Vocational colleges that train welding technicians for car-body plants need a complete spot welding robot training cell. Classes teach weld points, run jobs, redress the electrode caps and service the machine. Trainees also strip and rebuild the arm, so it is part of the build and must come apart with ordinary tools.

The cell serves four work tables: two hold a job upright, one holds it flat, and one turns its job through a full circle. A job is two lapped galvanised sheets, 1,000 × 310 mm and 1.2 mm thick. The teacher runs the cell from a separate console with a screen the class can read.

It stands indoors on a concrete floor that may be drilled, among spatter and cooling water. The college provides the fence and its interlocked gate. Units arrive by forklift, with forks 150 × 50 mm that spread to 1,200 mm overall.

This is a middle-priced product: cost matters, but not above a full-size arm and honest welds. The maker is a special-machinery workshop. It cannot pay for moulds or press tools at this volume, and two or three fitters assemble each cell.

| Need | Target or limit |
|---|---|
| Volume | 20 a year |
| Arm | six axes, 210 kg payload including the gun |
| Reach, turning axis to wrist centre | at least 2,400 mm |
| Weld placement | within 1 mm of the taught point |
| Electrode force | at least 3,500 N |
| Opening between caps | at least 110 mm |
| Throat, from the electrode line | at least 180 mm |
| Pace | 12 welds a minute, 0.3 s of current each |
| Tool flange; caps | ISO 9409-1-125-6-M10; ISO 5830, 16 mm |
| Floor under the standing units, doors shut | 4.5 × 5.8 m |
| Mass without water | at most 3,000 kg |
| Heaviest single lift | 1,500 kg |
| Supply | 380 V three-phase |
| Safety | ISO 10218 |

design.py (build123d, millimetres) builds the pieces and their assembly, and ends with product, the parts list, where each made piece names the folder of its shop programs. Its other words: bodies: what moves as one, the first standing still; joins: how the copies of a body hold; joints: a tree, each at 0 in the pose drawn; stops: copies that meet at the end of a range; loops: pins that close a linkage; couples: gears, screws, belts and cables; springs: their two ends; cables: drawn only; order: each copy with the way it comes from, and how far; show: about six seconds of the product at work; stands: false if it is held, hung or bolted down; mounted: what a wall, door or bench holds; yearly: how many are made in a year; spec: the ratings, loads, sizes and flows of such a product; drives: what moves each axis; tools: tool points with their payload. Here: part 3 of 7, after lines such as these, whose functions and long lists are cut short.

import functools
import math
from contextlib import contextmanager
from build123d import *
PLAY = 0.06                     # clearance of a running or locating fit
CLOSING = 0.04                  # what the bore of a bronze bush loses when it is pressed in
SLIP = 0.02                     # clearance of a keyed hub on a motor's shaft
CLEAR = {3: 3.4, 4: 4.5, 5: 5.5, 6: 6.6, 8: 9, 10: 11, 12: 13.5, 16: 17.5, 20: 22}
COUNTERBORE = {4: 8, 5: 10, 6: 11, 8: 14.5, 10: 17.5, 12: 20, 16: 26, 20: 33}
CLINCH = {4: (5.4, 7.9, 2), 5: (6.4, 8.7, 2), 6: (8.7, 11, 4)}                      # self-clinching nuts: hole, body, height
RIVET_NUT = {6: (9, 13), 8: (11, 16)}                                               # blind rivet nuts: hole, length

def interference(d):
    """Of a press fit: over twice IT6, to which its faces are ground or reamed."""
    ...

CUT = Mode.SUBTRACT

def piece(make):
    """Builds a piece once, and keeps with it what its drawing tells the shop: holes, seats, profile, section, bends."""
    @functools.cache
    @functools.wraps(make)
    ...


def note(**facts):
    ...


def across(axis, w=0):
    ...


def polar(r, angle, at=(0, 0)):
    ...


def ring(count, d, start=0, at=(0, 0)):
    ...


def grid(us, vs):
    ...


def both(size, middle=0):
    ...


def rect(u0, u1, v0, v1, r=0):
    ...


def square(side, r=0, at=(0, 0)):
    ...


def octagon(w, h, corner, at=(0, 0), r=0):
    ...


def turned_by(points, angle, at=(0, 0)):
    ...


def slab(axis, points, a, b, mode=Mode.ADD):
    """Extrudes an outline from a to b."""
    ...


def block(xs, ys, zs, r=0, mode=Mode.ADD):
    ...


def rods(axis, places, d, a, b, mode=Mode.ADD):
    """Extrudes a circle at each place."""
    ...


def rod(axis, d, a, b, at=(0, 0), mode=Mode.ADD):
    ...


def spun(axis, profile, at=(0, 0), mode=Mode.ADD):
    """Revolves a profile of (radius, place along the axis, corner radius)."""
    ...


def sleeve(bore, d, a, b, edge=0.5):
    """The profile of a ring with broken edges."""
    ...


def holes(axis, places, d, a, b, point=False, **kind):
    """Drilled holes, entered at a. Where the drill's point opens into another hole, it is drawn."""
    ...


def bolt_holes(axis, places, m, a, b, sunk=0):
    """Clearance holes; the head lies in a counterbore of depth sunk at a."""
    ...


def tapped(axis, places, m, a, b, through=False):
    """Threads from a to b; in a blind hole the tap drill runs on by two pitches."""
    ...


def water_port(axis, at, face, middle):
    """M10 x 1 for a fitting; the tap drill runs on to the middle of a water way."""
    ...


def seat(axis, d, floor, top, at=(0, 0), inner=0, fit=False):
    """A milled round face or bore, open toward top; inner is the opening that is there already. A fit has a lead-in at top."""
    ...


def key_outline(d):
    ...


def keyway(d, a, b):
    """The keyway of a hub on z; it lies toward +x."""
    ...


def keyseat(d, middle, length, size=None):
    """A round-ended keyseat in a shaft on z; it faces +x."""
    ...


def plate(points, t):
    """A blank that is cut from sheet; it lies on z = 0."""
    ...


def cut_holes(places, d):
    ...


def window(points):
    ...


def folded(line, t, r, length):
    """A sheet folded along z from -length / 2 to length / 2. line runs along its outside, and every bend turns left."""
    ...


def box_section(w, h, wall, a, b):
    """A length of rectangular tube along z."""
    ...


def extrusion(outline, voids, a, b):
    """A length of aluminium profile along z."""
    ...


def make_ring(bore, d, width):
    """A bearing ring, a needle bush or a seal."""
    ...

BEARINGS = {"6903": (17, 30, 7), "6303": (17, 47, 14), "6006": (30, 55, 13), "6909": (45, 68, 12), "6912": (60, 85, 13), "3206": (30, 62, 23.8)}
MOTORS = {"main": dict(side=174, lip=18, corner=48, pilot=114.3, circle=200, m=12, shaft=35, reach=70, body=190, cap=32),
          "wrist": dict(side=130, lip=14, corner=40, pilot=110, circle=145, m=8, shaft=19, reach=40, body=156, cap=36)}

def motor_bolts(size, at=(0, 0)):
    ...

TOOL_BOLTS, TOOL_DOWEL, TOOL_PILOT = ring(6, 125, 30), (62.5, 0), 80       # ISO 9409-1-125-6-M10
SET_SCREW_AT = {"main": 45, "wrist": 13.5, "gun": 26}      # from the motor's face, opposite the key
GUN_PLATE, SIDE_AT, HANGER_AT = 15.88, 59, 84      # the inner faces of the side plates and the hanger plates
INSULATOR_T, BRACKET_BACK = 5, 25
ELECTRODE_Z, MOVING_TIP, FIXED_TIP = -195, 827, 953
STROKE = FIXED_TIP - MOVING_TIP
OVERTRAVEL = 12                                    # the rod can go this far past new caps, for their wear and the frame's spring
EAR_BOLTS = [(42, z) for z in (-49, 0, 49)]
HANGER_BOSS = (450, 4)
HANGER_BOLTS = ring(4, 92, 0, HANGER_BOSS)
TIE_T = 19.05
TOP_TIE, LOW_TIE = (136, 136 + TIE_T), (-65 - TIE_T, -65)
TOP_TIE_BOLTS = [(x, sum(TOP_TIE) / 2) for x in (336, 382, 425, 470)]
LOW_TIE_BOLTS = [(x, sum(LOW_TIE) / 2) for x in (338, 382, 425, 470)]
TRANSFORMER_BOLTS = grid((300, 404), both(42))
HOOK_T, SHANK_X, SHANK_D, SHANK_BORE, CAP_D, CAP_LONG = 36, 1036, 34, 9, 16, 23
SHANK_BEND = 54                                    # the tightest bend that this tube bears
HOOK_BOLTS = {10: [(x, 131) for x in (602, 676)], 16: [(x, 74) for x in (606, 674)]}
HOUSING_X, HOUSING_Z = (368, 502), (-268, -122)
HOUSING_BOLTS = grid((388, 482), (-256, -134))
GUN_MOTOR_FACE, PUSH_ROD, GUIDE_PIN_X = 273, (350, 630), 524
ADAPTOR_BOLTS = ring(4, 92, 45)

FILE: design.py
BUS_TOP, BUS_END, POLE_SCREWS = [(x, 0) for x in (628, 652)], 518, [(x, -44) for x in (530, 552)]
SHUNT_SCREWS = [(x, 0) for x in (622, 642)]
POLE_SINK = 10                                     # the pole screws' heads lie in the bus bar, clear of the shunt
SHUNT_WIDE, SHUNT_T, SHUNT_BEND, SHUNT_END_LONG = 30, 20, 36, 40      # the shunt's section, its arch and its pressed ends
SHUNT_POLE, SHUNT_FOOT = (516, -40, -44), (548, -22, -124)      # the middles of the faces that those ends are screwed to
SHUNT_END_HOLES = [(u, 0) for u in both(10)]
SHUNT_POLE_SCREWS = turned_by(SHUNT_END_HOLES, 90, SHUNT_POLE[1:])
MANIFOLD_SCREWS = [(x, 104) for x in (536, 572)]
HARNESS_GLAND, LEAD_GLANDS = (150, 88), {"Motor": (165, 30), "Encoder": (130, 30)}
TOOL_BUSH, HOLDER_BUSH = (10.2, 13, 19, 20), (6.2, 10, 10.5, 14)      # insulating bushes: bore, outside, length, flange
# Each electrode's water goes down a 4 mm tube to the cap and comes back round it
HOOK_PORTS, HOOK_PLUG, HOLDER_PORTS, HOLDER_PLUG = (15, -14), -4, (660, 688), 670


@piece
def make_tool_insulator():
    r = (TOOL_PILOT - PLAY) / 2
    with BuildPart() as disc:
        spun("z", [(0, -5), (r - 0.8, -5), (r, -4.2), (r, 0), (76, 0), (76, INSULATOR_T), (r, INSULATOR_T), (r, INSULATOR_T + 4.2), (r - 0.8, INSULATOR_T + 5), (0, INSULATOR_T + 5)])
        bolt_holes("z", TOOL_BOLTS, 10, INSULATOR_T, 0)
        holes("z", [TOOL_DOWEL], 10.1, INSULATOR_T, 0, through=True)
    return disc.part


@piece
def make_gun_bracket():
    with BuildPart() as bracket:
        slab("x", rect(*both(HANGER_AT), -80, 80, 6), INSULATOR_T, BRACKET_BACK + 33)
        note(blank=bracket.part)
        slab("x", rect(*both(HANGER_AT - 19), -81, 81), BRACKET_BACK, BRACKET_BACK + 33, CUT)
        seat("x", TOOL_PILOT, INSULATOR_T + 6, INSULATOR_T, fit=True)
        holes("x", TOOL_BOLTS, TOOL_BUSH[1] + 0.5, INSULATOR_T, BRACKET_BACK, through=True)
        holes("x", [TOOL_DOWEL], 10, INSULATOR_T, INSULATOR_T + 13, ream=True)
        for side in (1, -1):
            tapped("y", EAR_BOLTS, 10, side * HANGER_AT, side * (HANGER_AT - 19), through=True)
    return bracket.part


@piece
def make_hanger_plate():
    with BuildPart() as part:
        plate([(INSULATOR_T, -76, 3), (48, -76, 4), (58, -58, 6), (87, -58, 10), (126, -88, 15), (226, -86, 15), (253, -66, 15), (505, -66, 35), (520, 76, 55), (252, 72, 10), (220, 45, 12), (144, 42, 25), (100, 72, 12), (60, 72, 4), (58, 80, 3), (INSULATOR_T, 80, 3)], GUN_PLATE)
        bolt_holes("z", EAR_BOLTS + HANGER_BOLTS, 10, GUN_PLATE, 0)
        holes("z", [(42, z) for z in both(24)] + ring(4, 40, 45, HANGER_BOSS) + [HANGER_BOSS], 6, GUN_PLATE, 0, through=True)
    return part.part


@piece
def make_hanger_spacer():
    with BuildPart() as part:
        spun("z", sleeve(50, 116, 0, HANGER_AT - SIDE_AT - GUN_PLATE))
        bolt_holes("z", ring(4, 92), 10, HANGER_AT - SIDE_AT - GUN_PLATE, 0)
    return part.part


@piece
def make_side_plate():
    with BuildPart() as part:
        plate([(323, -88, 3), (HOUSING_X[0], -88, 6), (HOUSING_X[0], -272, 6), (HOUSING_X[1], -272, 6), (HOUSING_X[1], -70, 20), (531, -36, 25), (685, 46, 10), (699, 66, 8), (699, 158, 4), (323, TOP_TIE[1], 3)], GUN_PLATE)
        window(rect(420, 464, -240, -152, 8))
        bolt_holes("z", TOP_TIE_BOLTS + LOW_TIE_BOLTS + HOUSING_BOLTS, 8, GUN_PLATE, 0)
        for m, places in HOOK_BOLTS.items():
            bolt_holes("z", places, m, GUN_PLATE, 0)
        tapped("z", HANGER_BOLTS, 10, GUN_PLATE, 0, through=True)
        tapped("z", MANIFOLD_SCREWS, 6, GUN_PLATE, 0, through=True)
    return part.part


def tie_threads(bolts):
    for side in (1, -1):
        tapped("y", [(x, TIE_T / 2) for x, _ in bolts], 8, side * SIDE_AT, side * (SIDE_AT - 17))


@piece
def make_top_tie():
    with BuildPart() as tie:
        plate([(219, -40, 8), (260, -SIDE_AT, 20), (495, -SIDE_AT, 3), (495, SIDE_AT, 3), (260, SIDE_AT, 20), (219, 40, 8)], TIE_T)
        window(rect(240, 274, -26, 26, 16))
        window(rect(322, 384, -26, 26, 16))
        bolt_holes("z", TRANSFORMER_BOLTS, 8, TIE_T, 0, sunk=9)
        tie_threads(TOP_TIE_BOLTS)
    return tie.part


@piece
def make_low_tie():
    with BuildPart() as tie:
        plate(rect(323, 490, *both(SIDE_AT), 3), TIE_T)
        window(rect(350, 462, -26, 26, 16))
        tie_threads(LOW_TIE_BOLTS)
    return tie.part


@piece
def make_transformer():
    with BuildPart() as unit:
        slab("x", rect(*both(SIDE_AT - 1), LOW_TIE[1] + 0.5, TOP_TIE[0], 8), 206, 500)
        slab("x", rect(HOOK_T / 2, 36, -64, -24, 2), 500, 566)                                 # pole of the fixed arm
        slab("x", rect(-54, -26, -64, -24, 2), 500, SHUNT_POLE[0])                             # pole of the shunt
        rods("z", TRANSFORMER_BOLTS, 8, TOP_TIE[0] - 18, TOP_TIE[0], CUT)
        rods("y", POLE_SCREWS, 8, HOOK_T / 2, 36, CUT)
        rods("x", SHUNT_POLE_SCREWS, 8, SHUNT_POLE[0], SHUNT_POLE[0] - 18, CUT)
    return unit.part


@piece
def make_terminal_box():
    with BuildPart() as unit:
        slab("y", [(96, 14, 14), (206, 14), (206, 122), (96, 122, 14)], -54, 54)
    return unit.part


@piece
def make_power_gland():
    with BuildPart() as gland:
        spun("z", [(0, 0), (27, 0), (27, 14), (21, 16), (21, 34), (26, 36), (26, 50, 5), (0, 50)])
    return gland.part


@piece
def make_lead_gland(d):
    """On the terminal box, for a lead d across."""
    with BuildPart() as gland:
        slab("z", ring(6, d + 14), 0, 4)
        spun("z", [(d / 2, 0), (d / 2 + 5, 0), (d / 2 + 5, 14, 3), (d / 2, 14)])
        rod("z", d, 0, 4, mode=CUT)
    return gland.part


@piece
def make_hook_cheek():
    """Packs the hook to a side plate."""
    with BuildPart() as cheek:
        slab("z", rect(583, 699, 52, 166, 6), 0, SIDE_AT - HOOK_T / 2)
        note(blank=cheek.part)
        for m, places in HOOK_BOLTS.items():
            bolt_holes("z", places, m, SIDE_AT - HOOK_T / 2, 0)
    return cheek.part


SHANK_TOP, HOOK_END = -35, -95
# The hook ends in a split clamp. Its bore is left bare and takes contact paste; the shank is pushed home, and the screws are set to 40 N m.
JAW_T, JAW_TOP, JAW_FILLET = 48, -27, 3
JAW_SCREWS, JAW_SINK = [(SHANK_X + 26, z) for z in (-54, -80)], 10.5      # their heads lie sunk in the +y jaw
SLIT, SLIT_SAW, SLIT_AT = 2, 125, (SHANK_X + 75, -55)      # width, the saw's diameter, and where its centre stops
SHANK_SEAL = (25, 1.6)                             # recess for the O-ring on the shank's end


@piece
def make_hook():
    with BuildPart() as hook:
        slab("y", [(583, 50, 3), (712, 50, 20), (773, 17, 30), (1005, 14, 38), (1005, HOOK_END, 3), (1072, HOOK_END, 3), (1110, 0, 60), (1112, 134, 80), (813, 132, 30), (743, 157, 20), (583, 160, 3)], *both(JAW_T / 2))
        note(blank=hook.part)
        for side in (1, -1):
            slab("x", [(side * HOOK_T / 2, JAW_TOP, JAW_FILLET), (side * JAW_T, JAW_TOP), (side * JAW_T, 170), (side * HOOK_T / 2, 170)], 580, 1115, CUT)
        for m, places in HOOK_BOLTS.items():
            bolt_holes("y", places, m, HOOK_T / 2, -HOOK_T / 2)
        holes("y", [(855, 76), (1004, 75)], 6, HOOK_T / 2, -HOOK_T / 2, through=True)
        seat("z", SHANK_D, SHANK_TOP, HOOK_END, (SHANK_X, 0), fit=True)
        seat("z", SHANK_SEAL[0], SHANK_TOP + SHANK_SEAL[1], SHANK_TOP, (SHANK_X, 0))
        holes("z", [(SHANK_X, 0)], 10, SHANK_TOP + SHANK_SEAL[1], HOOK_PORTS[0] + 9, point=True)
        for z, side in ((HOOK_PORTS[0], -1), *grid(HOOK_PORTS, [1])):
            water_port("y", (SHANK_X, z), side * HOOK_T / 2, 0)
        tapped("z", BUS_TOP, 8, 50, 68)
        slab("y", rect(*both(SLIT_SAW / 2, SLIT_AT[0]), HOOK_END - SLIT_SAW, SLIT_AT[1] + SLIT_SAW / 2, SLIT_SAW / 2), *both(SLIT / 2), CUT)
        bolt_holes("y", JAW_SCREWS, 10, JAW_T / 2, SLIT / 2, sunk=JAW_SINK)
        tapped("y", JAW_SCREWS, 10, -JAW_T / 2, SLIT / 2, through=True)
    return hook.part


SHANK_END = FIXED_TIP + CAP_LONG
SHANK_TAPER = 100                                  # from the cap's diameter to the full one, along the centre line
SHANK_NOSE = SHANK_X - SHANK_END - SHANK_BEND      # from the cap to where the bend begins
SHANK_HEEL = SHANK_NOSE + SHANK_BEND * math.pi / 2      # and to where it ends


def taper_radius(from_cap):
    return (CAP_D + (SHANK_D - CAP_D) * from_cap / SHANK_TAPER) / 2


@piece
def make_bent_shank():
    """Starts in the hook at z = 0, and bends toward -x."""
    drop, reach, r = SHANK_TOP - ELECTRODE_Z, SHANK_X - SHANK_END, SHANK_D / 2
    knee = SHANK_BEND - drop
    with BuildPart() as shank:
        with BuildLine(Plane.XZ) as path:
            FilletPolyline((0, 0), (0, -drop), (-reach, -drop), radius=SHANK_BEND)
        with BuildSketch(across("z", knee)) as heel:
            Circle(taper_radius(SHANK_HEEL))
        with BuildSketch(Plane((-SHANK_BEND, 0, -drop), x_dir=(0, 0, -1), z_dir=(1, 0, 0))) as nose:
            Circle(taper_radius(SHANK_NOSE))
        sweep([heel.sketch, nose.sketch], path.edges().filter_by(GeomType.CIRCLE)[0], multisection=True)
        spun("z", [(0, 0), (r, 0), (r, knee + SHANK_TAPER - SHANK_HEEL), (taper_radius(SHANK_HEEL), knee), (0, knee)])
        spun("x", [(0, -reach), (CAP_D / 2, -reach), (taper_radius(SHANK_NOSE), -SHANK_BEND), (0, -SHANK_BEND)], (0, -drop))
        with BuildSketch() as bore:
            Circle(SHANK_BORE / 2)
        sweep(bore.sketch, path.line, mode=CUT)
        holes("x", [(0, -drop)], 10, -reach, 14 - reach, point=True, ream=True)
    return shank.part


@piece
def make_electrode_cap():
    """ISO 5830 male cap, 16 across; z = 0 is its shoulder."""
    with BuildPart() as cap:                       # the taper is drawn straight
        r = (10 + interference(10)) / 2
        spun("z", [(3, -12), (4.6, -12), (r, -11), (r, 0), (CAP_D / 2, 0), (CAP_D / 2, CAP_LONG, 5.5), (0, CAP_LONG), (0, 10), (3, 10)])
    return cap.part


@piece
def make_water_fitting(plug):
    """A push-in fitting for 8 mm hose, or a plug, M10 x 1 with a captive sealing ring; z = 0 is its seat."""
    with BuildPart() as fitting:
        slab("z", ring(6, 14 / math.cos(math.pi / 6)), 0, 6)
        rod("z", 10, -7, 0)
        if not plug:
            rod("z", 13, 6, 18)
            rod("z", 8, 6, 18, mode=CUT)
            rod("z", 6, -7, 6, mode=CUT)
    return fitting.part


def make_tube_plug():
    return make_ring(4, 10.08, 8)                  # without its barbs


HOLDER_X, HOLDER_BOLT = (612, 728), 622


@piece
def make_straight_shank():
    long = MOVING_TIP - CAP_LONG - HOLDER_X[1] + 30
    with BuildPart() as shank:                     # both tapers are drawn straight
        spun("z", sleeve(10, CAP_D + 2 * interference(CAP_D), 0, long, 0.4))
    return shank.part


@piece
def make_electrode_holder():
    rear, front = HOLDER_X
    with BuildPart() as holder:
        slab("y", [(rear, -226, 2), (648, -226, 2), (654, -216, 9), (front, -216, 2), (front, -174, 2), (666, -174, 9), (655, -134, 2), (rear, -134, 2)], -26, 26)
        note(blank=holder.part)
        seat("x", 40, rear + 22, rear, (0, ELECTRODE_Z), fit=True)
        holes("x", [(0, ELECTRODE_Z)], CAP_D, front, front - 31, point=True, ream=True)
        holes("x", [(0, ELECTRODE_Z)], 10, front - 30, 652)
        for x in HOLDER_PORTS:
            water_port("y", (x, ELECTRODE_Z), 26, 0)
        holes("y", [(HOLDER_BOLT, ELECTRODE_Z)], HOLDER_BUSH[1] + 0.2, 26, -26, through=True)
        tapped("z", SHUNT_SCREWS, 8, -134, -152)
    return holder.part


@piece
def make_rod_insulator():
    """Keeps the current out of the actuator; z = 0 is the holder's back."""
    with BuildPart() as cup:
        r = 20 + interference(40) / 2
        spun("z", [(15.5, -22), (29, -22), (30, -21), (30, 0), (r, 0), (r, 21), (r - 1, 22), (0, 22), (0, PUSH_ROD[1] - HOLDER_X[0]), (15, PUSH_ROD[1] - HOLDER_X[0]), (15, -21.5)])
        holes("y", [(0, HOLDER_BOLT - HOLDER_X[0])], HOLDER_BUSH[1] + 0.2, r, -r, through=True)
    return cup.part


@piece
def make_shunt_bar():
    with BuildPart() as bar:
        slab("z", rect(-22, 22, 0, 20), 508, 653)
        note(section=dict(type="rect", w=44, h=20), ends=(508, 653), centre=(0, 10, 0))
        bolt_holes("y", [(y, x) for x, y in SHUNT_SCREWS], 8, 20, 0)
        tapped("x", turned_by(SHUNT_END_HOLES, 90, (10, SHUNT_FOOT[0])), 8, -22, 0)
    return bar.part


@piece
def make_shunt_end(wide, thick):
    """A pressed end of the laminated shunt; its contact face is z = 0."""
    with BuildPart() as end:
        slab("z", rect(*both(SHUNT_END_LONG / 2), *both(wide / 2), 2), 0, thick)
        rods("z", SHUNT_END_HOLES, CLEAR[8], 0, thick, CUT)
    return end.part


@piece
def make_bus_bar():
    """From the transformer's pole to the root of the hook."""
    with BuildPart() as bar:
        slab("y", [(BUS_END, -64, 2), (700, -76, 4), (702, -22, 4), (668, -16, 9), (668, 50, 2), (612, 50, 2), (612, -24, 9), (BUS_END, -24, 2)], *both(HOOK_T / 2))
        note(blank=bar.part)
        bolt_holes("z", BUS_TOP, 8, -76, 50, sunk=86)
        bolt_holes("y", POLE_SCREWS, 8, -HOOK_T / 2, HOOK_T / 2, sunk=POLE_SINK)
    return bar.part


GUIDE_D, GUIDE_X, SCREW_END = 52, (450, 547), 524


@piece
def make_actuator_housing():
    with BuildPart() as housing:
        slab("x", rect(*both(SIDE_AT), *HOUSING_Z, 4), *HOUSING_X)
        note(blank=housing.part)
        seat("x", 72, HOUSING_X[0] + 6, HOUSING_X[0], (0, ELECTRODE_Z), fit=True)
        seat("x", 46, GUIDE_X[0] - 14, HOUSING_X[0] + 6, (0, ELECTRODE_Z))
        seat("x", GUIDE_D, GUIDE_X[0] - 15, HOUSING_X[1], (0, ELECTRODE_Z), fit=True)
        tapped("x", turned_by(ADAPTOR_BOLTS, 0, (0, ELECTRODE_Z)), 8, HOUSING_X[0], HOUSING_X[0] + 18)
        for side in (1, -1):
            tapped("y", HOUSING_BOLTS, 8, side * SIDE_AT, side * (SIDE_AT - 17))
    return housing.part


SCREW_BEARING_AT, SCREW_NUT = 313, (30, 45, 7)      # lock nut KM6


@piece
def make_motor_adaptor():
    """Between the gun's motor and the housing. The electrode's force comes back through the ball screw's bearing on to its shoulder. z is the gun's x."""
    (_, d, _), face, end = BEARINGS["3206"], GUN_MOTOR_FACE, HOUSING_X[0]
    with BuildPart() as adaptor:
        spun("z", [(55.5, face), (81, face), (82, face + 1), (82, face + 15), (81, face + 16), (56, face + 16), (56, end), (36 - PLAY / 2, end), (36 - PLAY / 2, end + 4.5), (35.4, end + 5), (d / 2 + 0.5, end + 5), (d / 2, end + 4),
                   (d / 2, SCREW_BEARING_AT), (27, SCREW_BEARING_AT), (27, face + 5), (55, face + 5), (55, face + 0.5)])
        note(blank=adaptor.part)
        for angle in range(0, 360, 90):
            slab("z", turned_by(rect(65, 90, -70, 70), angle), face, face + 16, CUT)
        tapped("z", motor_bolts("wrist"), 8, face, face + 16, through=True)
        bolt_holes("z", ADAPTOR_BOLTS, 8, face + 5, end, sunk=end - face - 25)
        bolt_holes("x", [(0, face + SET_SCREW_AT["gun"])], 6, -56, -26)                        # way to the ball screw's set screw
    return adaptor.part


@piece
def make_bearing_sleeve():
    """Stands on the housing, and holds the bearing's outer ring on the adaptor's shoulder."""
    _, d, wide = BEARINGS["3206"]
    with BuildPart() as part:
        spun("z", sleeve(54, d - 2 * PLAY, SCREW_BEARING_AT + wide, HOUSING_X[0] + 6))
    return part.part


@piece
def make_gun_guide():
    a, b = GUIDE_X
    with BuildPart() as bush:
        r, bore = (GUIDE_D + interference(GUIDE_D)) / 2, 20 + (PLAY + CLOSING) / 2
        spun("z", [(bore + 0.5, a), (r - 1, a), (r, a + 1), (r, HOUSING_X[1]), (32, HOUSING_X[1]), (32, b - 2), (30, b), (bore + 0.5, b), (bore, b - 0.5), (bore, a + 0.5)])
        holes("x", [(0, GUIDE_PIN_X)], 8, 32, 17, ream=True, through=True)
    return bush.part


@piece
def make_push_rod():
    """The guide pin runs in its long keyseat, whose ends stop it when open, and past worn caps."""
    (a, b), end, nut, travel = PUSH_ROD, (30 + interference(30)) / 2, (28 - interference(28)) / 2, STROKE + OVERTRAVEL
    with BuildPart() as part:
        spun("z", [(14.5, a), (19, a), (20, a + 1), (20, HOLDER_X[0] - 23), (19, HOLDER_X[0] - 22), (end, HOLDER_X[0] - 22), (end, b - 1), (14, b), (0, b), (0, SCREW_END + 3), (9, SCREW_END + 3), (9, a + 34), (nut, a + 34), (nut, a + 0.5)])
        tapped("x", [(0, a + 17)], 5, -20, -13.5, through=True)                                # locks the ball nut
        bolt_holes("y", [(0, HOLDER_BOLT)], 6, end, -end)
        keyseat(40, GUIDE_PIN_X - travel / 2, travel + 8.1, (8.1, 7))
    return part.part


@piece
def make_ball_screw():
    """16 x 10, with its end machined as a sleeve for the motor's shaft; M30 x 1.5 takes the lock nut."""
    start, shoulder = GUN_MOTOR_FACE + 8, SCREW_BEARING_AT + BEARINGS["3206"][2]
    with BuildPart() as screw:                     # without its track
        spun("z", [(0, start), (15, start), (15, shoulder), (19, shoulder), (19, PUSH_ROD[0] - 7), (8, PUSH_ROD[0] - 4), (8, SCREW_END), (0, SCREW_END)])
        rod("z", MOTORS["wrist"]["shaft"] + SLIP, start, start + 34, mode=CUT)
        rod("x", 5, -15, -9, (0, GUN_MOTOR_FACE + SET_SCREW_AT["gun"]), CUT)
        keyway(MOTORS["wrist"]["shaft"], start, start + 34)
    return screw.part


@piece
def make_lock_nut():
    bore, d, wide = SCREW_NUT
    with BuildPart() as nut:
        spun("z", [(bore / 2, 0), (d / 2, 0), (d / 2, wide - 2), (19, wide), (bore / 2, wide)])
        for angle in range(0, 360, 90):
            slab("z", turned_by(rect(d / 2 - 2, d, -2.5, 2.5), angle), 0, wide, CUT)
    return nut.part


def make_ball_nut():
    return make_ring(16.1, 28, 34)


@piece
def make_manifold():
    """Water manifold with eight push-in fittings; it stands on z = 0, and its y points down."""
    with BuildPart() as unit:
        slab("z", rect(524, 584, -116, -10, 3), 0, 8)
        slab("z", rect(536, 572, -60, -20, 3), 8, 42)
        slab("z", rect(524, 584, -60, 75, 3), 42, 66)
        rods("z", grid((539, 569), (58, 24, -10, -44)), 20, 66, 92)
        rods("z", [(x, -z) for x, z in MANIFOLD_SCREWS], CLEAR[6], 0, 8, CUT)
    return unit.part


# ================================================================ aluminium profiles, 40 series with 8 mm slots
CELL, SLOT_DEEP, CORE_D = 40, 12.2, 6.8
SLOT = [(-4.1, 0), (-4.1, 4.3), (-10, 4.3), (-10, 7), (-4.8, SLOT_DEEP), (4.8, SLOT_DEEP), (10, 7), (10, 4.3), (4.1, 4.3), (4.1, 0)]
SHEET = 1.52


def middles(cells):
    return [CELL * (k - (cells - 1) / 2) for k in range(cells)]


def profile(length, cells=(1, 1)):
    """A slotted profile from z = 0 up."""
    outline = []
    for k in range(4):
        wide, deep = cells[k % 2] * CELL / 2, cells[1 - k % 2] * CELL / 2
        outline += turned_by([(-wide, -deep, 2)] + [(m + u, v - deep) for m in middles(cells[k % 2]) for u, v in SLOT], 90 * k)
    voids = [ring(8, CORE_D, 0, at) for at in grid(middles(cells[0]), middles(cells[1]))]
    if cells == (2, 2):
        voids.append(octagon(46, 46, 16))
    elif max(cells) > 1:
        voids += [turned_by(octagon(20, 22, 5, (m, 0)), 90 * (cells[1] > 1)) for m in middles(max(cells) - 1)]
    extrusion([(round(p[0], 3), round(p[1], 3), *p[2:]) for p in outline], voids, 0, length)


def end_threads(places, *ends):
    for z in ends:
        tapped("z", places, 8, z, z + (-24 if z else 24))


def cross_holes(axis, places, half=CELL / 2):
    """For an M8 screw into the end of another profile; its head lies at the bottom of either slot."""
    bolt_holes(axis, places, 8, half, -half, sunk=SLOT_DEEP)
    holes(axis, places, COUNTERBORE[8], -half, SLOT_DEEP - half, flat=True)


def cross_threads(axis, places, m=5, half=CELL / 2):
    tapped(axis, places, m, half, -half, through=True)


def on_axis(heights):
    return [(0, z) for z in heights]


@piece
def make_rail(length, threads=()):
    with BuildPart() as rail:
        profile(length)
        end_threads([(0, 0)], 0, length)
        for axis, m, heights in threads:
            cross_threads(axis, on_axis(heights), m)
    return rail.part


# ================================================================ tables (origin: on the floor under the middle; the front is -y)
TABLE = (1200, 520, 760)
TABLES = {"rotary": (1870, -616, 90), "level": (1870, 616, 90), "near": (1004, -1474, 0), "far": (1004, 1474, 180)}
SLAT, SLAT_T, SLAT_SLOTS = 130, 20, (-45, 0, 45)
LEG_X, LEG_Y, TUBE_WALL = 558, 238, 3
FRAME_TOP, FRAME_LOW = TABLE[2] - SLAT_T, 150
RAIL_Z = (FRAME_LOW + 20, FRAME_TOP - 20)
END_RAIL_X = LEG_X + 30
POST_X, POST_HIGH = 480, 500
FRONT_SCREWS, SIDE_SCREWS = (-185, 185), (-130, 130)
SLAT_Y = [SLAT * k for k in (-1.5, -0.5, 0.5, 1.5)]


def slat(length):
    t_slot = [(4.1, 0), (4.1, 4), (9, 4), (9, 14), (-9, 14), (-9, 4), (-4.1, 4), (-4.1, 0)]
    outline = [(-SLAT / 2, 0, 1), (SLAT / 2, 0, 1), (SLAT / 2, SLAT_T, 1.5)] + [(m + u, SLAT_T - v) for m in SLAT_SLOTS[::-1] for u, v in t_slot] + [(-SLAT / 2, SLAT_T, 1.5)]
    extrusion(outline, [rect(*both(10, m), 3.5, SLAT_T - 3.5, 1) for m in both(22.5)], *both(length / 2))


def slat_screws(half):
    bolt_holes("y", on_axis(both(half)), 6, SLAT_T, 0)
    holes("y", on_axis(both(half)), COUNTERBORE[6], SLAT_T, SLAT_T - 5)                       # lets the head into the slot


@piece
def make_table_slat():
    """y is up. The fixtures' posts are screwed on from below, through any of its slots."""
    with BuildPart() as part:
        slat(TABLE[0])
        slat_screws(END_RAIL_X)
        bolt_holes("y", grid(SLAT_SLOTS, both(POST_X)), 8, 0, SLAT_T)
    return part.part


@piece
def make_table_leg():
    with BuildPart() as part:
        box_section(40, 40, TUBE_WALL, 0, FRAME_TOP)
    return part.part


@piece
def make_table_rail():
    with BuildPart() as part:
        box_section(40, 40, TUBE_WALL, *both(LEG_X - 20))
        holes("x", on_axis(FRONT_SCREWS), RIVET_NUT[6][0], 20, 15, through=True)
    return part.part


@piece
def make_table_end_rail():
    with BuildPart() as part:
        box_section(20, 40, TUBE_WALL, *both(LEG_Y + 20))
        holes("x", on_axis(SIDE_SCREWS), RIVET_NUT[6][0], 10, 5, through=True)
        holes("y", on_axis(SLAT_Y), RIVET_NUT[6][0], 20, 15, through=True)
    return part.part


@piece
def make_table_side():
    with BuildPart() as part:
        plate(rect(*both(TABLE[1] / 2), FRAME_LOW, FRAME_TOP - 1, 2), SHEET)
        cut_holes(grid(SIDE_SCREWS, RAIL_Z), CLEAR[6])
    return part.part


STRIP, BOARD_T = (1040, 32, 677), 3.04


@piece
def make_table_front():
    with BuildPart() as part:
        plate(rect(*both(LEG_X + 12), FRAME_LOW, FRAME_TOP - 1, 2), SHEET)
        cut_holes(grid(FRONT_SCREWS, RAIL_Z), CLEAR[6])
    return part.part


@piece
def make_poster_board():
    with BuildPart() as part:
        plate(rect(*both(LEG_X), FRAME_LOW + 6, FRAME_TOP - 6, 12), BOARD_T)
        cut_holes(grid(FRONT_SCREWS, RAIL_Z), CLEAR[6])
    return part.part


@piece
def make_front_strip():
    with BuildPart() as part:
        plate(rect(*both(STRIP[0] / 2), *both(STRIP[1] / 2, STRIP[2]), 3), BOARD_T)
    return part.part


# ---------------------------------------------------------------- fixtures
JOB, JOB_T = (1000, 310), 1.21
UPRIGHT_Y, JOB_Z, UPRIGHT_RAIL, UPRIGHT_CLAMPS = 20, 250, 320, (225, 385)        # heights over the table
LEVEL_Y, LEVEL_RAILS, LEVEL_CLAMPS = 195, {"x": POST_HIGH - 60, "y": POST_HIGH - 20}, both(66, 45)
CLAMP_FEET = both(12)


@piece
def make_upright_post():
    with BuildPart() as post:
        profile(POST_HIGH)
        end_threads([(0, 0)], 0)
        cross_holes("x", on_axis([UPRIGHT_RAIL]))
        cross_threads("x", on_axis([z + foot for z in UPRIGHT_CLAMPS for foot in CLAMP_FEET]))
    return post.part


@piece
def make_corner_post():
    with BuildPart() as post:
        profile(POST_HIGH)
        end_threads([(0, 0)], 0)
        for axis, z in LEVEL_RAILS.items():
            cross_holes(axis, on_axis([z]))
    return post.part


def make_fixture_rail():
    return make_rail(2 * POST_X - CELL)


def make_fixture_cross_rail():
    half = LEVEL_Y - CELL / 2
    return make_rail(2 * half, (("x", 5, tuple(half + y + foot for y in LEVEL_CLAMPS for foot in CLAMP_FEET)),))


@piece
def make_job_sheet():
    with BuildPart() as part:
        plate(rect(*both(JOB[0] / 2), *both(JOB[1] / 2), 4), JOB_T)
        for y in both(72):
            window(rect(-440, 440, *both(36, y), 36))
    return part.part


@piece
def make_toggle_clamp():
    """Shut. It is screwed to a profile's side at x = 0, and presses two sheets on its face at z = 0."""
    with BuildPart() as clamp:                     # its links are drawn as one, past centre
        slab("x", rect(-21, 21, -34, 2, 3), 0, 4)
        slab("y", [(0, 0), (26, 0), (30, 36, 6), (16, 72), (6, 72), (2, 36), (-22, 36, 3), (-22, 24, 3), (0, 24)], -7, 7)
        rod("z", 6, 8, 44, (-13, 0))
        rod("z", 12, 2 * JOB_T, 10, (-13, 0))
        rods("x", [(y, -CELL / 2) for y in CLAMP_FEET], CLEAR[5], 0, 4, CUT)
    return clamp.part


@piece
def make_clamp_grip():
    with BuildPart() as grip:
        spun("z", [(0, 72), (8, 72), (11, 112, 30), (10, 128, 7), (0, 128)], (11, 0))
    return grip.part


SPINDLE, BEAM_HALF, BEAM_TURN, ROTARY_PLATE_T = (-140, 460), 392, 40, 12.7      # the spindle's y and height over the table
PLATE_SCREWS = on_axis([SPINDLE[1] - 10 + z for z in (-32, 0, 32)])
GEARBOX_SCREWS = ring(4, 70, 45)                   # 60 mm servo flange
ANGLE, ANGLE_T, ANGLE_SCREWS, ANGLE_FOOT = (58, 80), 3.04, (32, 62), 34      # a post's foot angle: out and up, and its screws
BEAM_PLATE, BEAM_PLATE_SCREWS = 80, (20, 60)       # from the beam's end
SWITCH_AT, SWITCH_FACE, FLAG_ANGLE = 42, BEAM_HALF + 22, 270 - BEAM_TURN      # the home switch lies 2 from a screw's head on the hub, and its nuts set the gap

@piece
def make_rotary_post():
    with BuildPart() as post:
        profile(POST_HIGH, (2, 2))
        end_threads([(20, y) for y in both(20)], 0)
        tapped("x", PLATE_SCREWS, 8, CELL, 23, through=True)
        for side in (1, -1):
            tapped("x", on_axis(ANGLE_SCREWS), 6, side * CELL, side * 23, through=True)
    return post.part


@piece
def make_post_angle():
    """x runs out from the post, and y is up."""
    with BuildPart() as part:
        folded([(0, ANGLE[1]), (0, 0), (ANGLE[0], 0)], ANGLE_T, 3, 2 * CELL)
        bolt_holes("x", [(y, 0) for y in ANGLE_SCREWS], 6, 0, ANGLE_T)
        bolt_holes("y", [(ANGLE_FOOT, z) for z in both(20)], 6, 0, ANGLE_T)
    return part.part


@piece
def make_slot_nut():
    """For the slats' T-slots; z = 0 bears under the lips."""
    with BuildPart() as nut:
        slab("x", [(-8.5, -8), (8.5, -8), (8.5, 0), (3.9, 0), (3.9, 3), (-3.9, 3), (-3.9, 0), (-8.5, 0)], -10, 10)
        rod("z", 6, -8, 3, mode=CUT)
    return nut.part


@piece
def make_beam_plate():
    """A job's brackets are screwed through it into the beam's slots. y runs from the beam's end."""
    with BuildPart() as part:
        plate(rect(-38, 38, 0, BEAM_PLATE, 3), 3.04)
        cut_holes(on_axis(BEAM_PLATE_SCREWS), CLEAR[6])
        cut_holes(grid(both(20), both(28, BEAM_PLATE / 2)), CLEAR[8])
    return part.part


def rotary_plate():
    plate(rect(SPINDLE[0] - 62, 40, SPINDLE[1] - 58, POST_HIGH, 4), ROTARY_PLATE_T)
    bolt_holes("z", PLATE_SCREWS, 8, ROTARY_PLATE_T, 0)


@piece
def make_drive_plate():
    with BuildPart() as part:
        rotary_plate()
        seat("z", 50, ROTARY_PLATE_T, 0, SPINDLE, fit=True)
        bolt_holes("z", turned_by(GEARBOX_SCREWS, 0, SPINDLE), 5, ROTARY_PLATE_T, 0)
    return part.part


@piece
def make_bearing_plate():
    with BuildPart() as part:
        rotary_plate()
        note(blank=part.part)
        seat("z", BEARINGS["6903"][1], 7, 0, SPINDLE, fit=True)
        holes("z", [SPINDLE], 24, 7, ROTARY_PLATE_T, through=True)
        holes("z", [(SPINDLE[0], SPINDLE[1] - SWITCH_AT)], 12.5, ROTARY_PLATE_T, 0, through=True)
    return part.part


@piece
def make_job_beam():
    with BuildPart() as beam:
        profile(2 * BEAM_HALF, (2, 2))
        end_threads([(20, 20), (-20, -20)], 0, 2 * BEAM_HALF)
        for axis, side in grid("xy", (1, -1)):
            tapped(axis, on_axis([z for place in BEAM_PLATE_SCREWS for z in (place, 2 * BEAM_HALF - place)]), 6, side * CELL, side * 23, through=True)
    return beam.part


@piece
def make_beam_hub():
    bore = (17 - interference(17)) / 2
    with BuildPart() as hub:
        spun("z", [(9, 0), (49, 0), (50, 1), (50, 11), (49, 12), (17, 12), (17, 41), (16, 42), (9, 42), (bore, 41.5), (bore, 0.5)])
        keyway(17, 0, 42)
        bolt_holes("z", [(20, 20), (-20, -20)], 8, 12, 0)
        tapped("z", [polar(SWITCH_AT, FLAG_ANGLE)], 8, 12, 0, through=True)
        tapped("x", [(0, 28)], 6, -17, -7.5, through=True)
    return hub.part


@piece
def make_stub_axle():
    with BuildPart() as axle:
        spun("z", sleeve(0, 17, 0, 60))
    return axle.part


GEARBOX_LONG, SUN_SCREW = 84, -74


@piece
def make_planetary_case():
    """z = 0 is its mounting face; the motor is screwed to its back."""
    with BuildPart() as case:
        slab("z", square(62, 6), -GEARBOX_LONG, 0)
        rod("z", 50 - PLAY, 0, 6)
        rod("z", 17 + PLAY, -GEARBOX_LONG, 6, mode=CUT)
        rod("z", 32 + PLAY, -GEARBOX_LONG, -19.9, mode=CUT)
        rod("z", 50, -GEARBOX_LONG, 4 - GEARBOX_LONG, mode=CUT)
        rod("z", 44, -34.1, -19.9, mode=CUT)
        rod("z", 40, -70.1, -59.9, mode=CUT)
        rod("x", CLEAR[6], -31, 0, (0, SUN_SCREW), CUT)                                        # way to the set screw
        for face, depth in ((0, -14), (-GEARBOX_LONG, 14)):
            rods("z", GEARBOX_SCREWS, 5, face, face + depth, CUT)
    return case.part


@piece
def make_planetary_output():
    """The planet carrier with its keyed shaft."""
    with BuildPart() as shaft:
        spun("z", sleeve(0, 17, -30, 62))
        rod("z", 43, -34, -20)
        rod("z", 12 + PLAY, -34, -24, mode=CUT)
        slab("z", key_outline(17), 32, 58)
    return shaft.part


@piece
def make_planetary_input():
    """The sun gear with its keyed hub for the motor's shaft."""
    with BuildPart() as sun:
        spun("z", [(7 + SLIP / 2, -78), (16, -78), (16, -70), (19.5, -70), (19.5, -60), (16, -60), (16, -46), (6, -46), (6, -25), (0, -25), (0, -52), (7 + SLIP / 2, -52)])
        keyway(14, -78, -54)
        rod("x", 5, -16, -6, (0, SUN_SCREW), CUT)
    return sun.part


@piece
def make_table_motor():
    with BuildPart() as motor:
        slab("z", square(60, 5), -8, 0)
        rod("z", 50 - PLAY, 0, 3)
        slab("z", octagon(60, 60, 18), -120, -8)                               # with the brake behind the windings
        rod("z", 50, -144, -120)
        rod("z", 14 + PLAY, -126, 3, mode=CUT)
        rod("z", 31, -70.5, -19.5, mode=CUT)
        rods("z", GEARBOX_SCREWS, CLEAR[5], -8, 0, CUT)
    return motor.part


@piece
def make_table_rotor():
    with BuildPart() as rotor:
        spun("z", sleeve(0, 14, -125, 30))
        rod("z", 30, -70, -20)
        slab("z", key_outline(14), 8, 28)
    return rotor.part


@piece
def make_table_plug():
    with BuildPart() as plug:
        block((-45, 45), (-20, 20), (0, 34), 6)
    return plug.part


@piece
def make_home_switch():
    with BuildPart() as switch:
        spun("z", sleeve(0, 12, 0, 60))
    return switch.part


# ================================================================ doors and castors
DOOR_T, PANE_T, DOOR_SWING = 6.35, 4, 110
HINGE_PIN, HINGE_SCREW = 8, 20                     # the pin before the door's face, and the screws beside it


def door_frame(wide, high, borders, hinges):
    """x runs from the hinge's pin across the door; z = 0 is its back."""
    side, low, top = borders
    plate(rect(1, wide, 0, high, 2), DOOR_T)
    window(rect(side, wide - side, low, high - top, 4))
    tapped("z", [(HINGE_SCREW, y + dy) for y in hinges for dy in both(14)], 5, DOOR_T, 0, through=True)


@piece
def make_hinge_leaf(on_door):
    """A torque hinge on y, with a stop. The frame's face is z = 0, and the door's lies DOOR_T before it."""
    face, side = (DOOR_T, 1) if on_door else (0, -1)
    with BuildPart() as leaf:
        slab("z", rect(*sorted((side * 7, side * 30)), -26, 26, 3), face, DOOR_T + 6)
        block(sorted((0, side * 8)), (0.2, 26) if on_door else (-26, 0), (DOOR_T + 2, DOOR_T + 6))
        rod("y", 12, *((0.2, 26) if on_door else (-26, 0)), (0, DOOR_T + HINGE_PIN))
        if on_door:
            slab("y", turned_by(rect(0, 12, -2, 2), 180 - DOOR_SWING, (0, DOOR_T + HINGE_PIN)), 0.2, 26)
        rod("y", 6.1 if on_door else 6, 0, 22, (0, DOOR_T + HINGE_PIN), CUT if on_door else Mode.ADD)
        rods("z", [(side * HINGE_SCREW, y) for y in both(14)], CLEAR[5], face, DOOR_T + 6, CUT)
    return leaf.part


CASTOR_HIGH = 100


@piece
def make_castor():
    """A braked swivel castor with an M8 stud; z = 0 is the floor."""
    with BuildPart() as castor:
        spun("y", [(0, -14), (36, -14, 5), (36, 14, 5), (0, 14)], (-22, 36))
        slab("y", [(-36, 28, 8), (-8, 28, 8), (30, 70), (30, 88), (-30, 88)], -19, 19)
        rod("z", 66, 86, CASTOR_HIGH)
        rod("z", 8, CASTOR_HIGH, CASTOR_HIGH + 16)
    return castor.part


# ================================================================ controller cabinet (origin: on the floor under the middle; the doors face +x)
CABINET_AT, CABINET, CABINET_FLOOR = (-1260, 1323), (1006, 1230, 1360), 635
CABINET_POSTS = (CABINET[0] / 2 - 20, CABINET[1] / 2 - 20)
CABINET_RAILS = {"y": (CABINET_FLOOR + 20, CABINET[2] - 20), "x": (CABINET_FLOOR + 60, CABINET[2] - 60)}
CABINET_SCREWS = {"y": (740, 1255), "x": (760, 1235)}
CABINET_DOOR, CABINET_DOOR_Z, CABINET_HINGES = (CABINET[1] / 2 - CELL - 1.5, 665), 665, (165, 500)
LID_SCREWS = both(350)
# In the cabinet: three bearers, the units (place; deep, wide, high), the earth stud, the cable way and the fan
BEARERS, FLOOR_EARTH, FLOOR_WAY = (-180, 0, 500), (300, 120), (330, -450)
CONTROLLERS = {"Robot controller": ((20, 250), (470, 600, 500)), "Weld controller": ((60, -180), (400, 220, 500))}
FAN_AT, FAN_WINDOW, FAN_SCREWS = (-300, 860), 200, grid(both(112), both(112))


def feet(size, at=(0, 0)):
    """The four threads under a unit."""
    return grid(both(round(size[0] / 4), at[0]), both(round(size[1] / 3), at[1]))


@piece
def make_cabinet_post():
    up = lambda heights: on_axis([z - CASTOR_HIGH for z in heights])
    with BuildPart() as post:
        profile(CABINET[2] - CASTOR_HIGH)
        end_threads([(0, 0)], 0)
        for axis in "xy":
            cross_holes(axis, up(CABINET_RAILS[axis]))
            cross_threads(axis, up(CABINET_SCREWS[axis]))
        cross_threads("x", up([CABINET_DOOR_Z + z + dz for z in CABINET_HINGES for dz in both(14)]))
    return post.part


def make_cabinet_long_rail():
    half = CABINET_POSTS[1] - 20
    return make_rail(2 * half, (("y", 5, tuple(half + y for y in LID_SCREWS)),))


@piece
def make_cabinet_floor_rail():
    """A lower long rail; the bearers are screwed on through it."""
    half = CABINET_POSTS[1] - 20
    with BuildPart() as rail:
        profile(2 * half)
        end_threads([(0, 0)], 0, 2 * half)
        cross_threads("y", on_axis([half + y for y in LID_SCREWS]))
        cross_holes("x", on_axis([half + y for y in BEARERS]))
    return rail.part


def make_cabinet_short_rail():
    return make_rail(2 * CABINET_POSTS[0] - CELL)


@piece
def make_cabinet_lid():
    with BuildPart() as part:
        plate(rect(*both(CABINET[0] / 2 + SHEET), *both(CABINET[1] / 2 + SHEET), 2), SHEET)
        cut_holes(grid(both(CABINET_POSTS[0]), LID_SCREWS), CLEAR[5])
    return part.part


@piece
def make_cabinet_floor():
    with BuildPart() as part:
        plate(rect(*both(CABINET[0] / 2), *both(CABINET[1] / 2 - CELL - 1), 2), 3.04)
        cut_holes(grid(both(CABINET_POSTS[0]), LID_SCREWS), CLEAR[5])
        cut_holes([FLOOR_WAY], 110)
        cut_holes([FLOOR_EARTH], CLINCH[6][0])
        cut_holes([foot for at, size in CONTROLLERS.values() for foot in feet(size, at)], CLEAR[8])
    return part.part


@piece
def make_cabinet_side():
    with BuildPart() as part:
        plate(rect(*both(CABINET[0] / 2), CABINET_FLOOR, CABINET[2], 2), SHEET)
        cut_holes(grid(both(CABINET_POSTS[0]), CABINET_SCREWS["y"]), CLEAR[5])
    return part.part


@piece
def make_cabinet_back():
    with BuildPart() as part:
        plate(rect(*both(CABINET[1] / 2), CABINET_FLOOR, CABINET[2], 2), SHEET)
        cut_holes(grid(both(CABINET_POSTS[1]), CABINET_SCREWS["x"]), CLEAR[5])
        window(square(FAN_WINDOW, 4, FAN_AT))
        cut_holes(turned_by(FAN_SCREWS, 0, FAN_AT), CLINCH[5][0])
        for y, z in grid(range(60, 480, 120), range(1130, 1280, 16)):                          # outlets, too narrow for a finger
            window(rect(*both(52, y), *both(4, z), 3))
    return part.part


@piece
def make_filter_fan():
    """z = 0 is the underside of its louvre."""
    with BuildPart() as fan:
        slab("z", square(FAN_WINDOW - 2, 5), -90, 0)
        slab("z", square(244, 8), 0, 6)
        for y in range(-84, 90, 14):
            slab("z", rect(-92, 92, *both(4, y)), 2, 6, CUT)
        rods("z", FAN_SCREWS, CLEAR[5], 0, 6, CUT)
    return fan.part


HANDLE_LONG = 400


@piece
def make_cabinet_door():
    wide, high = CABINET_DOOR
    with BuildPart() as door:
        door_frame(wide, high, (40, 38, 38), CABINET_HINGES)
        bolt_holes("z", [(wide - 18, y) for y in both(HANDLE_LONG / 2, high / 2)], 6, DOOR_T, 0)
    return door.part


@piece
def make_cabinet_pane():
    wide, high = CABINET_DOOR
    with BuildPart() as pane:
        plate(rect(31, wide - 31, 28, high - 28, 4), PANE_T)
    return pane.part


@piece
def make_door_handle():
    with BuildPart() as handle:
        rod("y", 16, *both(HANDLE_LONG / 2 + 10), (0, 42))
        rods("z", [(0, y) for y in both(HANDLE_LONG / 2)], 14, 0, 42)
        rods("z", [(0, y) for y in both(HANDLE_LONG / 2)], 6, 0, 14, CUT)
    return handle.part


@piece
def make_closed_unit(size, edge, m=0):
    """A bought unit in its own case, with threads m in its floor."""
    deep, wide, high = size
    with BuildPart() as unit:
        block(both(deep / 2), both(wide / 2), (0, high), edge)
        fillet(unit.edges().group_by(Axis.Z)[-1], edge * 0.8)
        if m:
            rods("z", feet(size), m, 0, 2 * m + 2, CUT)
    return unit.part


# ---------------------------------------------------------------- water tank on its tray (origin: on the floor under the middle)
TANK_AT, TANK, TANK_T, TRAY = (-1230, 1645), (720, 1170, 362), 1.9, (780, 1230)      # 300 L
TRAY_T, PUMP_AT, TANK_EARTH = 6.35, (0, 350), (-120, 170)
TRAY_CASTORS = grid(both(TRAY[0] / 2 - 15), both(TRAY[1] / 2 - 45))


@piece
def make_tray():
    with BuildPart() as part:
        plate(rect(*both(TRAY[0] / 2 + 20), *both(TRAY[1] / 2), 15), TRAY_T)
        tapped("z", TRAY_CASTORS, 8, TRAY_T, 0, through=True)
    return part.part


@piece
def make_tank_trough():
    wide, long, high = TANK
    with BuildPart() as part:
        folded([(-wide / 2, high), (-wide / 2, 0), (wide / 2, 0), (wide / 2, high)], TANK_T, 2, long)
    return part.part


@piece
def make_tank_end():
    with BuildPart() as part:
        plate(rect(*both(TANK[0] / 2), 0, TANK[2], 2 + TANK_T), TANK_T)
    return part.part


PUMP_SCREWS, PUMP_PLATE, PUMP_LEAD, PUMP_OUTLET, PUMP_RETURN = grid(both(190), both(120)), 4, (-60, -80), (0, -80), (110, -80)


@piece
def make_tank_lid():
    with BuildPart() as part:
        plate(rect(*both(TANK[0] / 2 + 3), *both(TANK[1] / 2 + 5), 5), 3.04)
        window(rect(*both(170, PUMP_AT[0]), *both(104, PUMP_AT[1]), 25))
        cut_holes([*turned_by(PUMP_SCREWS, 0, PUMP_AT), TANK_EARTH], CLINCH[6][0])
    return part.part


@piece
def make_pump():
    """The tank's black hatch, with its vented filler, outlet, return and gland."""
    with BuildPart() as pump:
        slab("z", rect(-210, 210, -140, 140, 8), 0, PUMP_PLATE)
        spun("z", [(0, -330), (60, -330), (60, -110, 12), (0, -110)], (0, -40))
        rods("z", [PUMP_OUTLET, PUMP_RETURN], 20, -200, 20)
        rod("z", 50, -30, 12, (120, 60))
        rod("z", 20, 0, 20, PUMP_LEAD)
        rods("z", PUMP_SCREWS, CLEAR[6], 0, PUMP_PLATE, CUT)
    return pump.part


# ---------------------------------------------------------------- low stand with the grey and the orange box
STAND_AT, STAND, STAND_HIGH = (-1352, 28), (210, 860), 184
STAND_HOLES, STAND_EARTH = both(100), (50, 0)
BOXES = {"Grey box": ((-6, -230), (184, 345, 284)), "Orange box": ((0, 243), (196, 352, 946))}
STAND_LEGS = grid(both(STAND[0] / 2 - 27), both(STAND[1] / 2 - 50))


@piece
def make_stand_top():
    with BuildPart() as part:
        folded([(STAND[0] / 2, -40), (STAND[0] / 2, 0), (-STAND[0] / 2, 0), (-STAND[0] / 2, -40)], 3.04, 3, STAND[1])
        holes("y", on_axis(STAND_HOLES), 16, 0, -3.04, through=True)                           # cable ways under the boxes
        holes("y", [STAND_EARTH], CLINCH[6][0], 0, -3.04, through=True)
        bolt_holes("y", [(x, -y) for at, size in BOXES.values() for x, y in feet(size, at)], 8, 0, -3.04)
    return part.part


@piece
def make_stand_leg():
    with BuildPart() as part:
        box_section(40, 40, TUBE_WALL, 0, STAND_HIGH - 3.04)
    return part.part


# ================================================================ tip dresser (origin: on the floor under its post)
DRESSER_AT, DRESSER_POST, DRESSER_HIGH, FOOT_T = (-1420, -828), 100, 420, 12.7
DRESSER_SCREWS = ring(4, 70, 45)
COLLECTOR_SCREWS, DRESSER_BOX_SCREWS = on_axis((250, 330)), on_axis((220, 340))


@piece
def make_dresser_foot():
    with BuildPart() as part:
        plate(rect(-110, 195, -150, 150, 15), FOOT_T)
        cut_holes(grid((-85, 170), both(125)), 14)
    return part.part


@piece
def make_dresser_post():
    half = DRESSER_POST / 2
    with BuildPart() as part:
        box_section(DRESSER_POST, DRESSER_POST, 5, FOOT_T, DRESSER_HIGH - FOOT_T)
        holes("y", COLLECTOR_SCREWS, RIVET_NUT[8][0], -half, 5 - half, through=True)
        holes("x", DRESSER_BOX_SCREWS, RIVET_NUT[8][0], -half, 5 - half, through=True)
    return part.part


@piece
def make_dresser_gusset():
    with BuildPart() as part:
        plate([(0, 0), (58, 0), (58, 12), (10, 140), (0, 140)], 6.35)
    return part.part


@piece
def make_dresser_cap():
    with BuildPart() as part:
        plate(square(DRESSER_POST + 12, 10), FOOT_T)
        tapped("z", DRESSER_SCREWS, 8, FOOT_T, 0, through=True)
    return part.part


@piece
def make_dresser_head():
    """Sprung column, gear head with the cutter, and chip tray; z = 0 is its foot."""
    with BuildPart() as head:
        slab("z", square(96, 8), 0, 14)
        coils = [(r, 100 + 24 * k + dz) for k in range(5) for r, dz in ((20, 0), (30, 5), (30, 13), (20, 18))]
        spun("z", [(0, 14), (20, 14), *coils, (20, 406), (0, 406)], (8, 0))
        slab("z", [(25, -62, 20), (190, -72, 60), (315, -32, 26), (315, 32, 26), (190, 72, 60), (25, 62, 20)], 404, 442)
        rod("z", 90, 442, 460, (130, 0))
        rods("z", grid((55, 205), both(38)), 22, 442, 468)
        block((-4, 44), (-50, 50), (290, 406), 6)
        spun("z", [(0, 232), (24, 232), (24, 380), (26, 382), (26, 410), (0, 410)], (50, -52))
        block((-135, 0), (-62, 62), (286, 292), 4)
        rod("y", 30, 40, 195, (20, 322))
        rod("z", 26, 404, 442, (280, 0), CUT)
        rods("z", DRESSER_SCREWS, CLEAR[8], 0, 14, CUT)
    return head.part


@piece
def make_dresser_motor():
    with BuildPart() as motor:
        spun("z", [(0, 204), (70, 204, 14), (70, 240), (66, 244), (66, 378), (70, 384), (70, 404), (0, 404)], (140, 0))
    return motor.part


@piece
def make_chip_collector():
    """The suction box that takes the chips, with its bracket."""
    face = -DRESSER_POST / 2
    with BuildPart() as box:
        block((-100, 10), (-255, -150), (100, 366), 8)
        block((-60, -30), (-150, face - 6), (270, 310))
        block((-60, 16), (face - 6, face), (232, 348))
        rod("z", 50, 366, 392, (-50, -200))
        rods("y", COLLECTOR_SCREWS, CLEAR[8], face - 6, face, CUT)
    return box.part


@piece
def make_dresser_box():
    face = -DRESSER_POST / 2
    with BuildPart() as box:
        block((face - 175, face - 25), (-90, 150), (160, 400), 6)
        block((face - 25, face), (20, 48), (200, 360))
        block((face - 4, face), (-16, 48), (200, 360))
        rods("x", DRESSER_BOX_SCREWS, CLEAR[8], face - 4, face, CUT)
        rods("x", DRESSER_BOX_SCREWS, 16, face - 175, face - 4, CUT)
    return box.part


# ================================================================ console (origin: on the floor under the middle of its body; the doors face +x)
CONSOLE_AT, CONSOLE_TURN = (1905, -2455), -2.5
CONSOLE_POSTS, CONSOLE_HIGH, RAIL_OUT = (250, 350), 780, 20
CONSOLE_RAILS = {"y": (170, CONSOLE_HIGH - 20), "x": (190, CONSOLE_HIGH - 40)}
DESK, DESK_MIDDLE, DESK_T, DESK_CORNER = (705, 1000), (-5, 10), 38, 110
DESK_TOP = CONSOLE_HIGH + DESK_T
DESK_REAR = DESK_MIDDLE[0] - DESK[0] / 2
DESK_SLATS = [DESK_REAR + SLAT * (k + 0.5) for k in range(3)]
CONSOLE_DOOR, CONSOLE_DOOR_Z, CONSOLE_HINGES = (CONSOLE_POSTS[1] - CELL - 1.5, 570), 180, (112, 458)
MAST_AT, MAST_HIGH = (-CONSOLE_POSTS[0] - RAIL_OUT, 10), 900
CABLE_HOLES = [(MAST_AT[0] + 31, MAST_AT[1] + y) for y in (-20, 0, 20)]
PLC_AT, PLC, PC_AT, PC, CONSOLE_EARTH, CONSOLE_INLET = (-120, -90), (90, 300, 110), (0, 200), (340, 170, 360), (-40, -260), (-120, -280)
SLAT_SCREWS = 440
MAST_CORES = [(MAST_AT[0], MAST_AT[1] + y) for y in both(40)]
BEAM_Z, BEAM_Y, SCREEN_Z = 1148, (-405, 360), 1658
MONITOR_Y, ARM_Y = 290, -350
SIDE_PANEL_SCREWS, FLOOR_SCREWS = both(120), both(160)


def console_post(hand):
    """80 x 80 with its outer corner, toward +x and hand x y, rounded. The rails meet it 20 outside its middle."""
    up = lambda u, heights: [(u, z - CASTOR_HIGH) for z in heights]
    flip = lambda points: [(u, hand * v, r) for u, v, r in points][::hand]
    voids = [rect(8, 33, -33, -8, 3), rect(-33, -8, 8, 33, 3), rect(-33, -8, -33, -8, 3), [(8, 8, 3), (33, 8, 3), (26, 26, 12), (8, 33, 3)]]
    extrusion(flip([(-40, -40, 2), (40, -40, 2), (40, 40, 38), (-40, 40, 2)]), [ring(8, CORE_D), *map(flip, voids)], 0, CONSOLE_HIGH - CASTOR_HIGH)
    end_threads([(0, 0)], 0, CONSOLE_HIGH - CASTOR_HIGH)
    bolt_holes("x", up(hand * RAIL_OUT, CONSOLE_RAILS["x"]), 8, 40, -40, sunk=73)
    bolt_holes("y", up(RAIL_OUT, CONSOLE_RAILS["y"]), 8, hand * 40, -hand * 40, sunk=73)
    tapped("x", up(-hand * 20, [CONSOLE_DOOR_Z + z + dz for z in CONSOLE_HINGES for dz in both(14)]), 5, 40, 33, through=True)


@piece
def make_console_post_left():
    with BuildPart() as post:
        console_post(1)
    return post.part


@piece
def make_console_post_right():
    with BuildPart() as post:
        console_post(-1)
    return post.part


def make_console_long_rail():
    half = CONSOLE_POSTS[1] - CELL
    return make_rail(2 * half, (("x", 5, tuple(half + y for y in SIDE_PANEL_SCREWS)),))


@piece
def make_mast_rail():
    """The upper rear rail; the mast is screwed on through it."""
    half = CONSOLE_POSTS[1] - CELL
    with BuildPart() as rail:
        profile(2 * half)
        end_threads([(0, 0)], 0, 2 * half)
        cross_threads("x", on_axis([half + y for y in SIDE_PANEL_SCREWS]))
        cross_holes("y", on_axis([half + y for _, y in MAST_CORES]))
    return rail.part


@piece
def make_console_floor():
    with BuildPart() as part:
        plate(rect(*both(CONSOLE_POSTS[0] - CELL - 1), *both(CONSOLE_POSTS[1] + CELL - 1), 2), 3.04)
        cut_holes(grid(FLOOR_SCREWS, both(CONSOLE_POSTS[1] + RAIL_OUT)) + feet(PLC, PLC_AT), CLEAR[5])
        cut_holes([CONSOLE_EARTH], CLINCH[6][0])
        cut_holes([CONSOLE_INLET], 16)
    return part.part


def make_console_short_rail():
    half = CONSOLE_POSTS[0] - CELL
    return make_rail(2 * half, tuple((axis, 5, tuple(half + u for u in places)) for axis, places in (("x", SIDE_PANEL_SCREWS), ("y", FLOOR_SCREWS))))


@piece
def make_console_side():
    half = CONSOLE_POSTS[0] - CELL - 1
    with BuildPart() as part:
        plate(rect(-half, half, CONSOLE_RAILS["x"][0] - 10, CONSOLE_HIGH - 4, 2), SHEET)
        for row in range(5):
            for k in range(4 - row % 2):
                window(turned_by(square(62, 8), 45, (98 * (k - (3 - row % 2) / 2), 298 + 88 * row)))
        cut_holes(grid(SIDE_PANEL_SCREWS, CONSOLE_RAILS["x"]), CLEAR[5])
    return part.part


@piece
def make_console_back():
    with BuildPart() as part:
        plate(rect(*both(CONSOLE_POSTS[1] - CELL - 1), CONSOLE_RAILS["y"][0] - 15, CONSOLE_HIGH - 4, 2), SHEET)
        cut_holes(grid(SIDE_PANEL_SCREWS, CONSOLE_RAILS["y"]), CLEAR[5])
    return part.part


@piece
def make_console_door():
    with BuildPart() as door:
        door_frame(*CONSOLE_DOOR, (40, 46, 46), CONSOLE_HINGES)
    return door.part


@piece
def make_console_pane():
    wide, high = CONSOLE_DOOR
    with BuildPart() as pane:
        plate(rect(31, wide - 31, 36, high - 36, 4), PANE_T)
        window(rect(wide - 100, wide - 55, *both(45, high / 2), 8))                            # finger grip
    return pane.part


def desk_outline():
    return rect(*both(DESK[0] / 2, DESK_MIDDLE[0]), *both(DESK[1] / 2, DESK_MIDDLE[1]), DESK_CORNER)


@piece
def make_desk():
    with BuildPart() as desk:
        slab("z", desk_outline(), 0, DESK_T)
        note(blank=desk.part)
        bolt_holes("z", grid(both(CONSOLE_POSTS[0]), both(CONSOLE_POSTS[1])), 8, DESK_T, 0, sunk=10)
        bolt_holes("z", MAST_CORES, 8, DESK_T, 0)
        bolt_holes("z", grid(DESK_SLATS, both(SLAT_SCREWS, DESK_MIDDLE[1])), 6, DESK_T, 0)
        holes("z", CABLE_HOLES, 11, DESK_T, 0, through=True)
    return desk.part


@piece
def make_desk_board():
    with BuildPart() as board:
        slab("z", [(DESK_REAR + 3 * SLAT, v) if u < 0 else (u, v, r) for u, v, r in desk_outline()], 0, SLAT_T)
        note(blank=board.part)
    return board.part


@piece
def make_desk_slat():
    with BuildPart() as part:
        slat(DESK[1])
        slat_screws(SLAT_SCREWS)
    return part.part
